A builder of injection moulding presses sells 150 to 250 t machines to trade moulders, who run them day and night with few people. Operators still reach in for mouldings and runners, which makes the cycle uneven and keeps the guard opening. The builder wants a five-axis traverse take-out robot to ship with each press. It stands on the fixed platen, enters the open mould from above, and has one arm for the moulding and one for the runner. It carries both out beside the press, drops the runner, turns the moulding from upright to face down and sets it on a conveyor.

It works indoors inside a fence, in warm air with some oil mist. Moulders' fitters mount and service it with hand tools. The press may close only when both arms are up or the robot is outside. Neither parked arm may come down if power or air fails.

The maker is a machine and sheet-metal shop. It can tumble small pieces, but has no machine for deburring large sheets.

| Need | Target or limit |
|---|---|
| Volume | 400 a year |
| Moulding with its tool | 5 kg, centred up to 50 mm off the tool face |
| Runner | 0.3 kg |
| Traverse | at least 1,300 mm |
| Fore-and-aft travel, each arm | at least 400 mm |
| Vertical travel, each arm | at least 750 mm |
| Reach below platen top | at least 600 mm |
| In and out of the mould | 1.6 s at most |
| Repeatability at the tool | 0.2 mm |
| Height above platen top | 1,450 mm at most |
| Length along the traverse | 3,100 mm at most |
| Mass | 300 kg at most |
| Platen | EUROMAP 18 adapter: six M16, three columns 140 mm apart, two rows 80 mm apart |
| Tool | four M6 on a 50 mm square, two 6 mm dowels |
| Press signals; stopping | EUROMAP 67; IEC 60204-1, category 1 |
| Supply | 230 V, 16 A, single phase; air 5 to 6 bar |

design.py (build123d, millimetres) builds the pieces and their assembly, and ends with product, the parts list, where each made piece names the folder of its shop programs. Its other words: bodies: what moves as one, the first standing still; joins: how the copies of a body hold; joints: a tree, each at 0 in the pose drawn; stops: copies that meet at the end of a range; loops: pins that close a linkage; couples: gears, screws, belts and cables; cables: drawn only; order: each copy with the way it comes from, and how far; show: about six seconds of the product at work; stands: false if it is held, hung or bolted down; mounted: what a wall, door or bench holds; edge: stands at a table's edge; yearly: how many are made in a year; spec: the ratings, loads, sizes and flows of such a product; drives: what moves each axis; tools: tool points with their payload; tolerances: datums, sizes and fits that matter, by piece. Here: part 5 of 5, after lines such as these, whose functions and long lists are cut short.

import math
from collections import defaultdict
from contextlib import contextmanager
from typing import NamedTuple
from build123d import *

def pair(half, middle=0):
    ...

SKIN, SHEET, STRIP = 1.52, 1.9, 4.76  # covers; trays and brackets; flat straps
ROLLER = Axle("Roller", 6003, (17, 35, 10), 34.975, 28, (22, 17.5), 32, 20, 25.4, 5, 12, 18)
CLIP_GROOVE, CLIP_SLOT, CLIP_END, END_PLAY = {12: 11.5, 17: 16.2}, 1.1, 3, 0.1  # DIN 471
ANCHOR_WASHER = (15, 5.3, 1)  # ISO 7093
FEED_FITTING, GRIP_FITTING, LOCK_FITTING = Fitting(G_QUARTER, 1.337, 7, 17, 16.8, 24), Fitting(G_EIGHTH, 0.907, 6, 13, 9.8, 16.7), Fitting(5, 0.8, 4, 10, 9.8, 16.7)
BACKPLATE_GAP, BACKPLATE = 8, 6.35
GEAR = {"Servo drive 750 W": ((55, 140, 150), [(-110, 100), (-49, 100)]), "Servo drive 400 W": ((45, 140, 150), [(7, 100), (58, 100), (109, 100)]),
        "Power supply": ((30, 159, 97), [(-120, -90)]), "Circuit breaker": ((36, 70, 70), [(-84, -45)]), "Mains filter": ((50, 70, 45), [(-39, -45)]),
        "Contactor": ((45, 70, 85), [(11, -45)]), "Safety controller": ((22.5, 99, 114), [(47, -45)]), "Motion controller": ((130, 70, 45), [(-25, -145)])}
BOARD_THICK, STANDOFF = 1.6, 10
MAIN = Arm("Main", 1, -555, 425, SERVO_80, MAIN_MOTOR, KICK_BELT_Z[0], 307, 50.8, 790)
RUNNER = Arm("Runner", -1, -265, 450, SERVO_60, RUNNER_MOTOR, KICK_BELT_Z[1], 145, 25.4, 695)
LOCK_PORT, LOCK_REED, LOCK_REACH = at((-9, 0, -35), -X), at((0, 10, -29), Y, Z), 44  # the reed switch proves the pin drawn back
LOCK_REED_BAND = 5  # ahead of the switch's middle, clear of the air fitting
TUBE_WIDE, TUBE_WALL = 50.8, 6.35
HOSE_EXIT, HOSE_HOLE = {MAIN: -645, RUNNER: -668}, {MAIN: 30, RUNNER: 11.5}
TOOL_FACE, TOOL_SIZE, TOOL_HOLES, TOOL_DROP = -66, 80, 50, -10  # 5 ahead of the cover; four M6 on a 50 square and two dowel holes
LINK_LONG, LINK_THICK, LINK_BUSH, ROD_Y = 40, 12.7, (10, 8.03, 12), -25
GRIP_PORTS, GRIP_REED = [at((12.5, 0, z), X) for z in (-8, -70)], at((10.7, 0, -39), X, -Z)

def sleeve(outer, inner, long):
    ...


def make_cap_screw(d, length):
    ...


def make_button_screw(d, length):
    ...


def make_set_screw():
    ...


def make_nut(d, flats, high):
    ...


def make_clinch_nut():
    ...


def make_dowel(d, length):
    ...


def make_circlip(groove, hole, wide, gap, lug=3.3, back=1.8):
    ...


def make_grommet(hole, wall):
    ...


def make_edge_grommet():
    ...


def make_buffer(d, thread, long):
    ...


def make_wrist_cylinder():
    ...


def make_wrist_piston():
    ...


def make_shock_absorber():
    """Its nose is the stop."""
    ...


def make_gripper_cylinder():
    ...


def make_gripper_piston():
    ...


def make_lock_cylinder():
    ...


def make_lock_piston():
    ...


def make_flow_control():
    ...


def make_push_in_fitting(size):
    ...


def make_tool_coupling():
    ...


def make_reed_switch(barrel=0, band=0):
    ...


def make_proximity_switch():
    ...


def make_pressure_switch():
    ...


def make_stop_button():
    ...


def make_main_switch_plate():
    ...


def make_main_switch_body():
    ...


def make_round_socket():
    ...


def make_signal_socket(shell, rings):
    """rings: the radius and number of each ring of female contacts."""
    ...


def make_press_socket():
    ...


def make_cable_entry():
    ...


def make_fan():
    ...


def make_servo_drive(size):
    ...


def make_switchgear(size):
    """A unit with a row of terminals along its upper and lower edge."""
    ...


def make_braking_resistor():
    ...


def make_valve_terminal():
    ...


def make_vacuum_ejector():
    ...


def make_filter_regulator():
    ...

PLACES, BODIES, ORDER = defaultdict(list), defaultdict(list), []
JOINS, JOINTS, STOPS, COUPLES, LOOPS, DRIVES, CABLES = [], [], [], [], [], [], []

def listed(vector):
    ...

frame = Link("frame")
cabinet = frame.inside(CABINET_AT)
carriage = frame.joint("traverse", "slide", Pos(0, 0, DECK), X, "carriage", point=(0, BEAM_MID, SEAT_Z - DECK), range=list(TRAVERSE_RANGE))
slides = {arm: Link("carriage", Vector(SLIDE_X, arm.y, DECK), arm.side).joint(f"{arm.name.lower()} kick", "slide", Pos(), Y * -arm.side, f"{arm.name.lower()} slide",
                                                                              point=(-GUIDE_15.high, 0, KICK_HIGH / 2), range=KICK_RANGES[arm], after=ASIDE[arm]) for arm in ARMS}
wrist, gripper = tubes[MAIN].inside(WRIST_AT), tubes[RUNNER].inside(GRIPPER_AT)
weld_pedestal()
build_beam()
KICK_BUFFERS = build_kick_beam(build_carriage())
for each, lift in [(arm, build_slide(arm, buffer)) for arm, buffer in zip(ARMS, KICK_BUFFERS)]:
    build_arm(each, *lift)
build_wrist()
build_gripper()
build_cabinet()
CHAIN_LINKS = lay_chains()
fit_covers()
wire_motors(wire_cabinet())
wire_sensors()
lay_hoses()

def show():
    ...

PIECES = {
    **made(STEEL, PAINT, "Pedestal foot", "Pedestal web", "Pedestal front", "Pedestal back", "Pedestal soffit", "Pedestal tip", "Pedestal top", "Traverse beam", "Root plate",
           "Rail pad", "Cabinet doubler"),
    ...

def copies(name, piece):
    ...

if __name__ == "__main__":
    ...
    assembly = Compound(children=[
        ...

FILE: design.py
        *copies("Link bush", sleeve(*LINK_BUSH)),  # Link bush
        *copies("Large washer M5", sleeve(*ANCHOR_WASHER)),  # Large washer M5
        *copies("Circlip 17", make_circlip(CLIP_GROOVE[17], 1.7, 3.4, 3.3, 3.8, 2.3)),  # Circlip 17
        *copies("Circlip 12", make_circlip(CLIP_GROOVE[12], 1.7, 3.4, 3.3)),  # Circlip 12
        *copies("Buffer 15", make_buffer(15, 4, 10)),  # Buffer 15
        *copies("Buffer 20", make_buffer(20, 6, 18)),  # Buffer 20
        *copies("Wrist cylinder", make_wrist_cylinder()),  # Wrist cylinder
        *copies("Wrist piston", make_wrist_piston()),  # Wrist piston

        *copies("Shock absorber", make_shock_absorber()),  # Shock absorber
        *copies("Gripper cylinder", make_gripper_cylinder()),  # Gripper cylinder
        *copies("Gripper piston", make_gripper_piston()),  # Gripper piston
        *copies("Lock cylinder", make_lock_cylinder()),  # Lock cylinder
        *copies("Lock piston", make_lock_piston()),  # Lock piston
        *copies("Flow control", make_flow_control()),  # Flow control
        *copies("Push-in fitting", make_push_in_fitting(GRIP_FITTING)),  # Push-in fitting
        *copies("Feed fitting", make_push_in_fitting(FEED_FITTING)),  # Feed fitting
        *copies("Lock fitting", make_push_in_fitting(LOCK_FITTING)),  # Lock fitting
        *copies("Tool coupling", make_tool_coupling()),  # Tool coupling
        *copies("Valve terminal", make_valve_terminal()),  # Valve terminal
        *copies("Vacuum ejector", make_vacuum_ejector()),  # Vacuum ejector
        *copies("Filter regulator", make_filter_regulator()),  # Filter regulator
        *copies("Pressure switch", make_pressure_switch()),  # Pressure switch
        *copies("Wrist reed switch", make_reed_switch()),  # Wrist reed switch
        *copies("Gripper reed switch", make_reed_switch(2 * GRIP_REED.position.X)),  # Gripper reed switch
        *copies("Lock reed switch", make_reed_switch(2 * LOCK_REED.position.Y, LOCK_REED_BAND)),  # Lock reed switch
        *copies("Proximity switch", make_proximity_switch()),  # Proximity switch
        *copies("Interlock switch", make_proximity_switch()),  # Interlock switch
        *copies("Servo drive 750 W", make_servo_drive(GEAR["Servo drive 750 W"][0])),  # Servo drive 750 W
        *copies("Servo drive 400 W", make_servo_drive(GEAR["Servo drive 400 W"][0])),  # Servo drive 400 W
        *copies("Power supply", make_switchgear(GEAR["Power supply"][0])),  # Power supply
        *copies("Circuit breaker", make_switchgear(GEAR["Circuit breaker"][0])),  # Circuit breaker
        *copies("Main switch plate", make_main_switch_plate()),  # Main switch plate
        *copies("Main switch body", make_main_switch_body()),  # Main switch body
        *copies("Mains filter", make_switchgear(GEAR["Mains filter"][0])),  # Mains filter
        *copies("Contactor", make_switchgear(GEAR["Contactor"][0])),  # Contactor
        *copies("Safety controller", make_switchgear(GEAR["Safety controller"][0])),  # Safety controller
        *copies("Motion controller", make_switchgear(GEAR["Motion controller"][0])),  # Motion controller
        *copies("Braking resistor", make_braking_resistor()),  # Braking resistor
        *copies("Fan", make_fan()),  # Fan
        *copies("Emergency stop button", make_stop_button()),  # Emergency stop button
        *copies("Mains socket", make_round_socket()),  # Mains socket
        *copies("Pendant socket", make_signal_socket(20, [(6.5, 11), (3, 6)])),  # Pendant socket
        *copies("Fence socket", make_signal_socket(12, [(2.5, 4)])),  # Fence socket
        *copies("Press socket", make_press_socket()),  # Press socket
        *copies("Cable entry", make_cable_entry()),  # Cable entry
        *copies("Grommet 9", make_grommet(9, SHEET)),  # Grommet 9
        *copies("Grommet 11.5", make_grommet(HOSE_HOLE[RUNNER], TUBE_WALL)),  # Grommet 11.5
        *copies("Grommet 30", make_grommet(HOSE_HOLE[MAIN], TUBE_WALL)),  # Grommet 30
        *copies("Edge grommet", make_edge_grommet()),  # Edge grommet
        *copies("Panel nut", make_nut(22, 27, 4)),  # Panel nut
        *copies("Standoff", make_nut(3, 5.5, STANDOFF)),  # Standoff
        *copies("Backplate spacer", sleeve(10, 5.3, BACKPLATE_GAP)),  # Backplate spacer
        *copies("Thin nut M14", make_nut(14, 21, 7)),  # Thin nut M14
        *copies("Thin nut M12", make_nut(12, 18, 6)),  # Thin nut M12
        *copies("Rod nut M12", make_nut(12, 18, 6)),  # Rod nut M12
        *copies("Thin nut M8", make_nut(8, 13, 4)),  # Thin nut M8
        *copies("Clinch nut", make_clinch_nut()),  # Clinch nut
        *copies("Nut M5", make_nut(5, 8, 4.7)),  # Nut M5
        *copies("Set screw", make_set_screw()),  # Set screw
        *copies("Cap screw M8x8", make_cap_screw(8, 8)),  # Cap screw M8x8
        *copies("Dowel 8x20", make_dowel(8, 20)),  # Dowel 8x20
        *copies("Cap screw M12x20", make_cap_screw(12, 20)),  # Cap screw M12x20
        *copies("Cap screw M5x16", make_cap_screw(5, 16)),  # Cap screw M5x16
        *copies("Cap screw M6x25", make_cap_screw(6, 25)),  # Cap screw M6x25
        *copies("Cap screw M5x20", make_cap_screw(5, 20)),  # Cap screw M5x20
        *copies("Cap screw M5x25", make_cap_screw(5, 25)),  # Cap screw M5x25
        *copies("Button screw M5x8", make_button_screw(5, 8)),  # Button screw M5x8
        *copies("Button screw M4x8", make_button_screw(4, 8)),  # Button screw M4x8
        *copies("Button screw M6x10", make_button_screw(6, 10)),  # Button screw M6x10
        *copies("Cap screw M5x12", make_cap_screw(5, 12)),  # Cap screw M5x12
        *copies("Cap screw M10x25", make_cap_screw(10, 25)),  # Cap screw M10x25
        *copies("Cap screw M4x16", make_cap_screw(4, 16)),  # Cap screw M4x16
        *copies("Cap screw M3x10", make_cap_screw(3, 10)),  # Cap screw M3x10
        *copies("Cap screw M8x25", make_cap_screw(8, 25)),  # Cap screw M8x25
        *copies("Cap screw M6x16", make_cap_screw(6, 16)),  # Cap screw M6x16
        *copies("Cap screw M8x40", make_cap_screw(8, 40)),  # Cap screw M8x40
        *copies("Cap screw M4x25", make_cap_screw(4, 25)),  # Cap screw M4x25
        *copies("Cap screw M4x45", make_cap_screw(4, 45)),  # Cap screw M4x45
        *copies("Cap screw M5x70", make_cap_screw(5, 70)),  # Cap screw M5x70
        *copies("Cap screw M5x80", make_cap_screw(5, 80)),  # Cap screw M5x80
        *copies("Cap screw M6x40", make_cap_screw(6, 40)),  # Cap screw M6x40
        *copies("Cap screw M6x30", make_cap_screw(6, 30)),  # Cap screw M6x30
        *copies("Cap screw M4x10", make_cap_screw(4, 10)),  # Cap screw M4x10
        *copies("Button screw M5x10", make_button_screw(5, 10)),  # Button screw M5x10
        *copies("Cap screw M4x20", make_cap_screw(4, 20)),  # Cap screw M4x20
        *copies("Dowel 8x40", make_dowel(8, 40)),  # Dowel 8x40
        *copies("Cap screw M6x12", make_cap_screw(6, 12)),  # Cap screw M6x12
        *copies("Dowel 4x16", make_dowel(4, 16)),  # Dowel 4x16
        *copies("Dowel 5x30", make_dowel(5, 30)),  # Dowel 5x30
        *copies("Cap screw M8x16", make_cap_screw(8, 16)),  # Cap screw M8x16
        *copies("Button screw M8x20", make_button_screw(8, 20)),  # Button screw M8x20
        *copies("Button screw M5x20", make_button_screw(5, 20)),  # Button screw M5x20
        *copies("Cap screw M5x6", make_cap_screw(5, 6)),  # Cap screw M5x6
        *copies("Cap screw M3x6", make_cap_screw(3, 6)),  # Cap screw M3x6
        *copies("Button screw M4x12", make_button_screw(4, 12)),  # Button screw M4x12
        *copies("Button screw M4x16", make_button_screw(4, 16)),  # Button screw M4x16
        *copies("Button screw M4x6", make_button_screw(4, 6)),  # Button screw M4x6
        *copies("Cap screw M4x60", make_cap_screw(4, 60)),  # Cap screw M4x60
    ])

product = {
    "name": "Five-axis injection moulding take-out robot",
    "yearly": 400,
    "pieces": PIECES,
    "bodies": dict(BODIES),
    "joins": JOINS,
    "joints": JOINTS,
    "stops": STOPS,
    "loops": LOOPS,
    "couples": sorted(COUPLES, key=lambda couple: "unit" in couple),
    "drives": DRIVES,
    "tools": [{"on": "Wrist flap-1", "at": listed(wrist.point((0, TOOL_FACE, TOOL_DROP))), "payload_kg": 5},
              {"on": "Gripper jaw-1", "at": listed(gripper.point((0, 0, -30))), "payload_kg": 0.3}],
    # 230 V 16 A: mains socket, main switch, breaker, filter, contactor, five drives (15 A peak for 750 W, 8.4 A for 400 W); filter to the 24 V supply.
    # 320 V DC link: common to the five drives, so that all of them brake into the resistor on the main lift's drive.
    # Earth: mains socket to the backplate, and from there a wire each to shell and beam and to the door; carriage and slides by the motor cables.
    # 24 V 6.5 A: supply to controller, fan, relay board and safety controller, brake outputs, and by the control cable to the junction board (fused 2 A).
    # Each motor: a power cable (4 x 1.0, and 2 x 0.5 for a brake) and an encoder cable from its own drive, through the chains.
    # Proximity, reed and pressure switches and the valve coils: junction board, control cable, controller.
    # Stop: the buttons of cabinet, pendant and press in series, the press's guard, the fence gate and the pendant's enabling switch each reach the safety controller
    # on two pulsed channels, by the relay board. It orders a quick stop at once, and 0.5 s later drops safe torque off and the contactor (IEC 60204-1, category 1).
    # The brakes fall in and the vacuum stays on; it starts again only on reset, with the contactor's mirror contact shut. Without power the drives short their motors.
    # Two more contacts of each of the robot's buttons stop the press.
    # Mould: the two arm-up switches and the zone switch work relays on the relay board, without which it can't free the mould area.
    # Air, 6 bar: regulator, valve terminal; 5/2 valves to wrist and gripper, 3/2 valves to drop lock, tool air and two ejectors.
    # The check valves at the wrist's valve shut its air in when the supply fails.
    "cables": CABLES,
    "order": ORDER,
    "show": show(),
    "tolerances": {"Belt roller": {"features": [{"at": [0, 0, z], "size": "JS7"} for z in pair((ROLLER.span - ROLLER.size[2]) / 2)]},
                   "together": [["Traverse beam", "Pedestal top"]]},
    "stands": False,  # it is bolted to the press and works inside its fence, with open belts
    "mounted": ["Pedestal foot-1"],
    "edge": [0, -1, 20],  # the platen ends here, and the arms go down in front of it
    "spec": {"grams": 240000, "volts": 230, "watts": 3000},
}
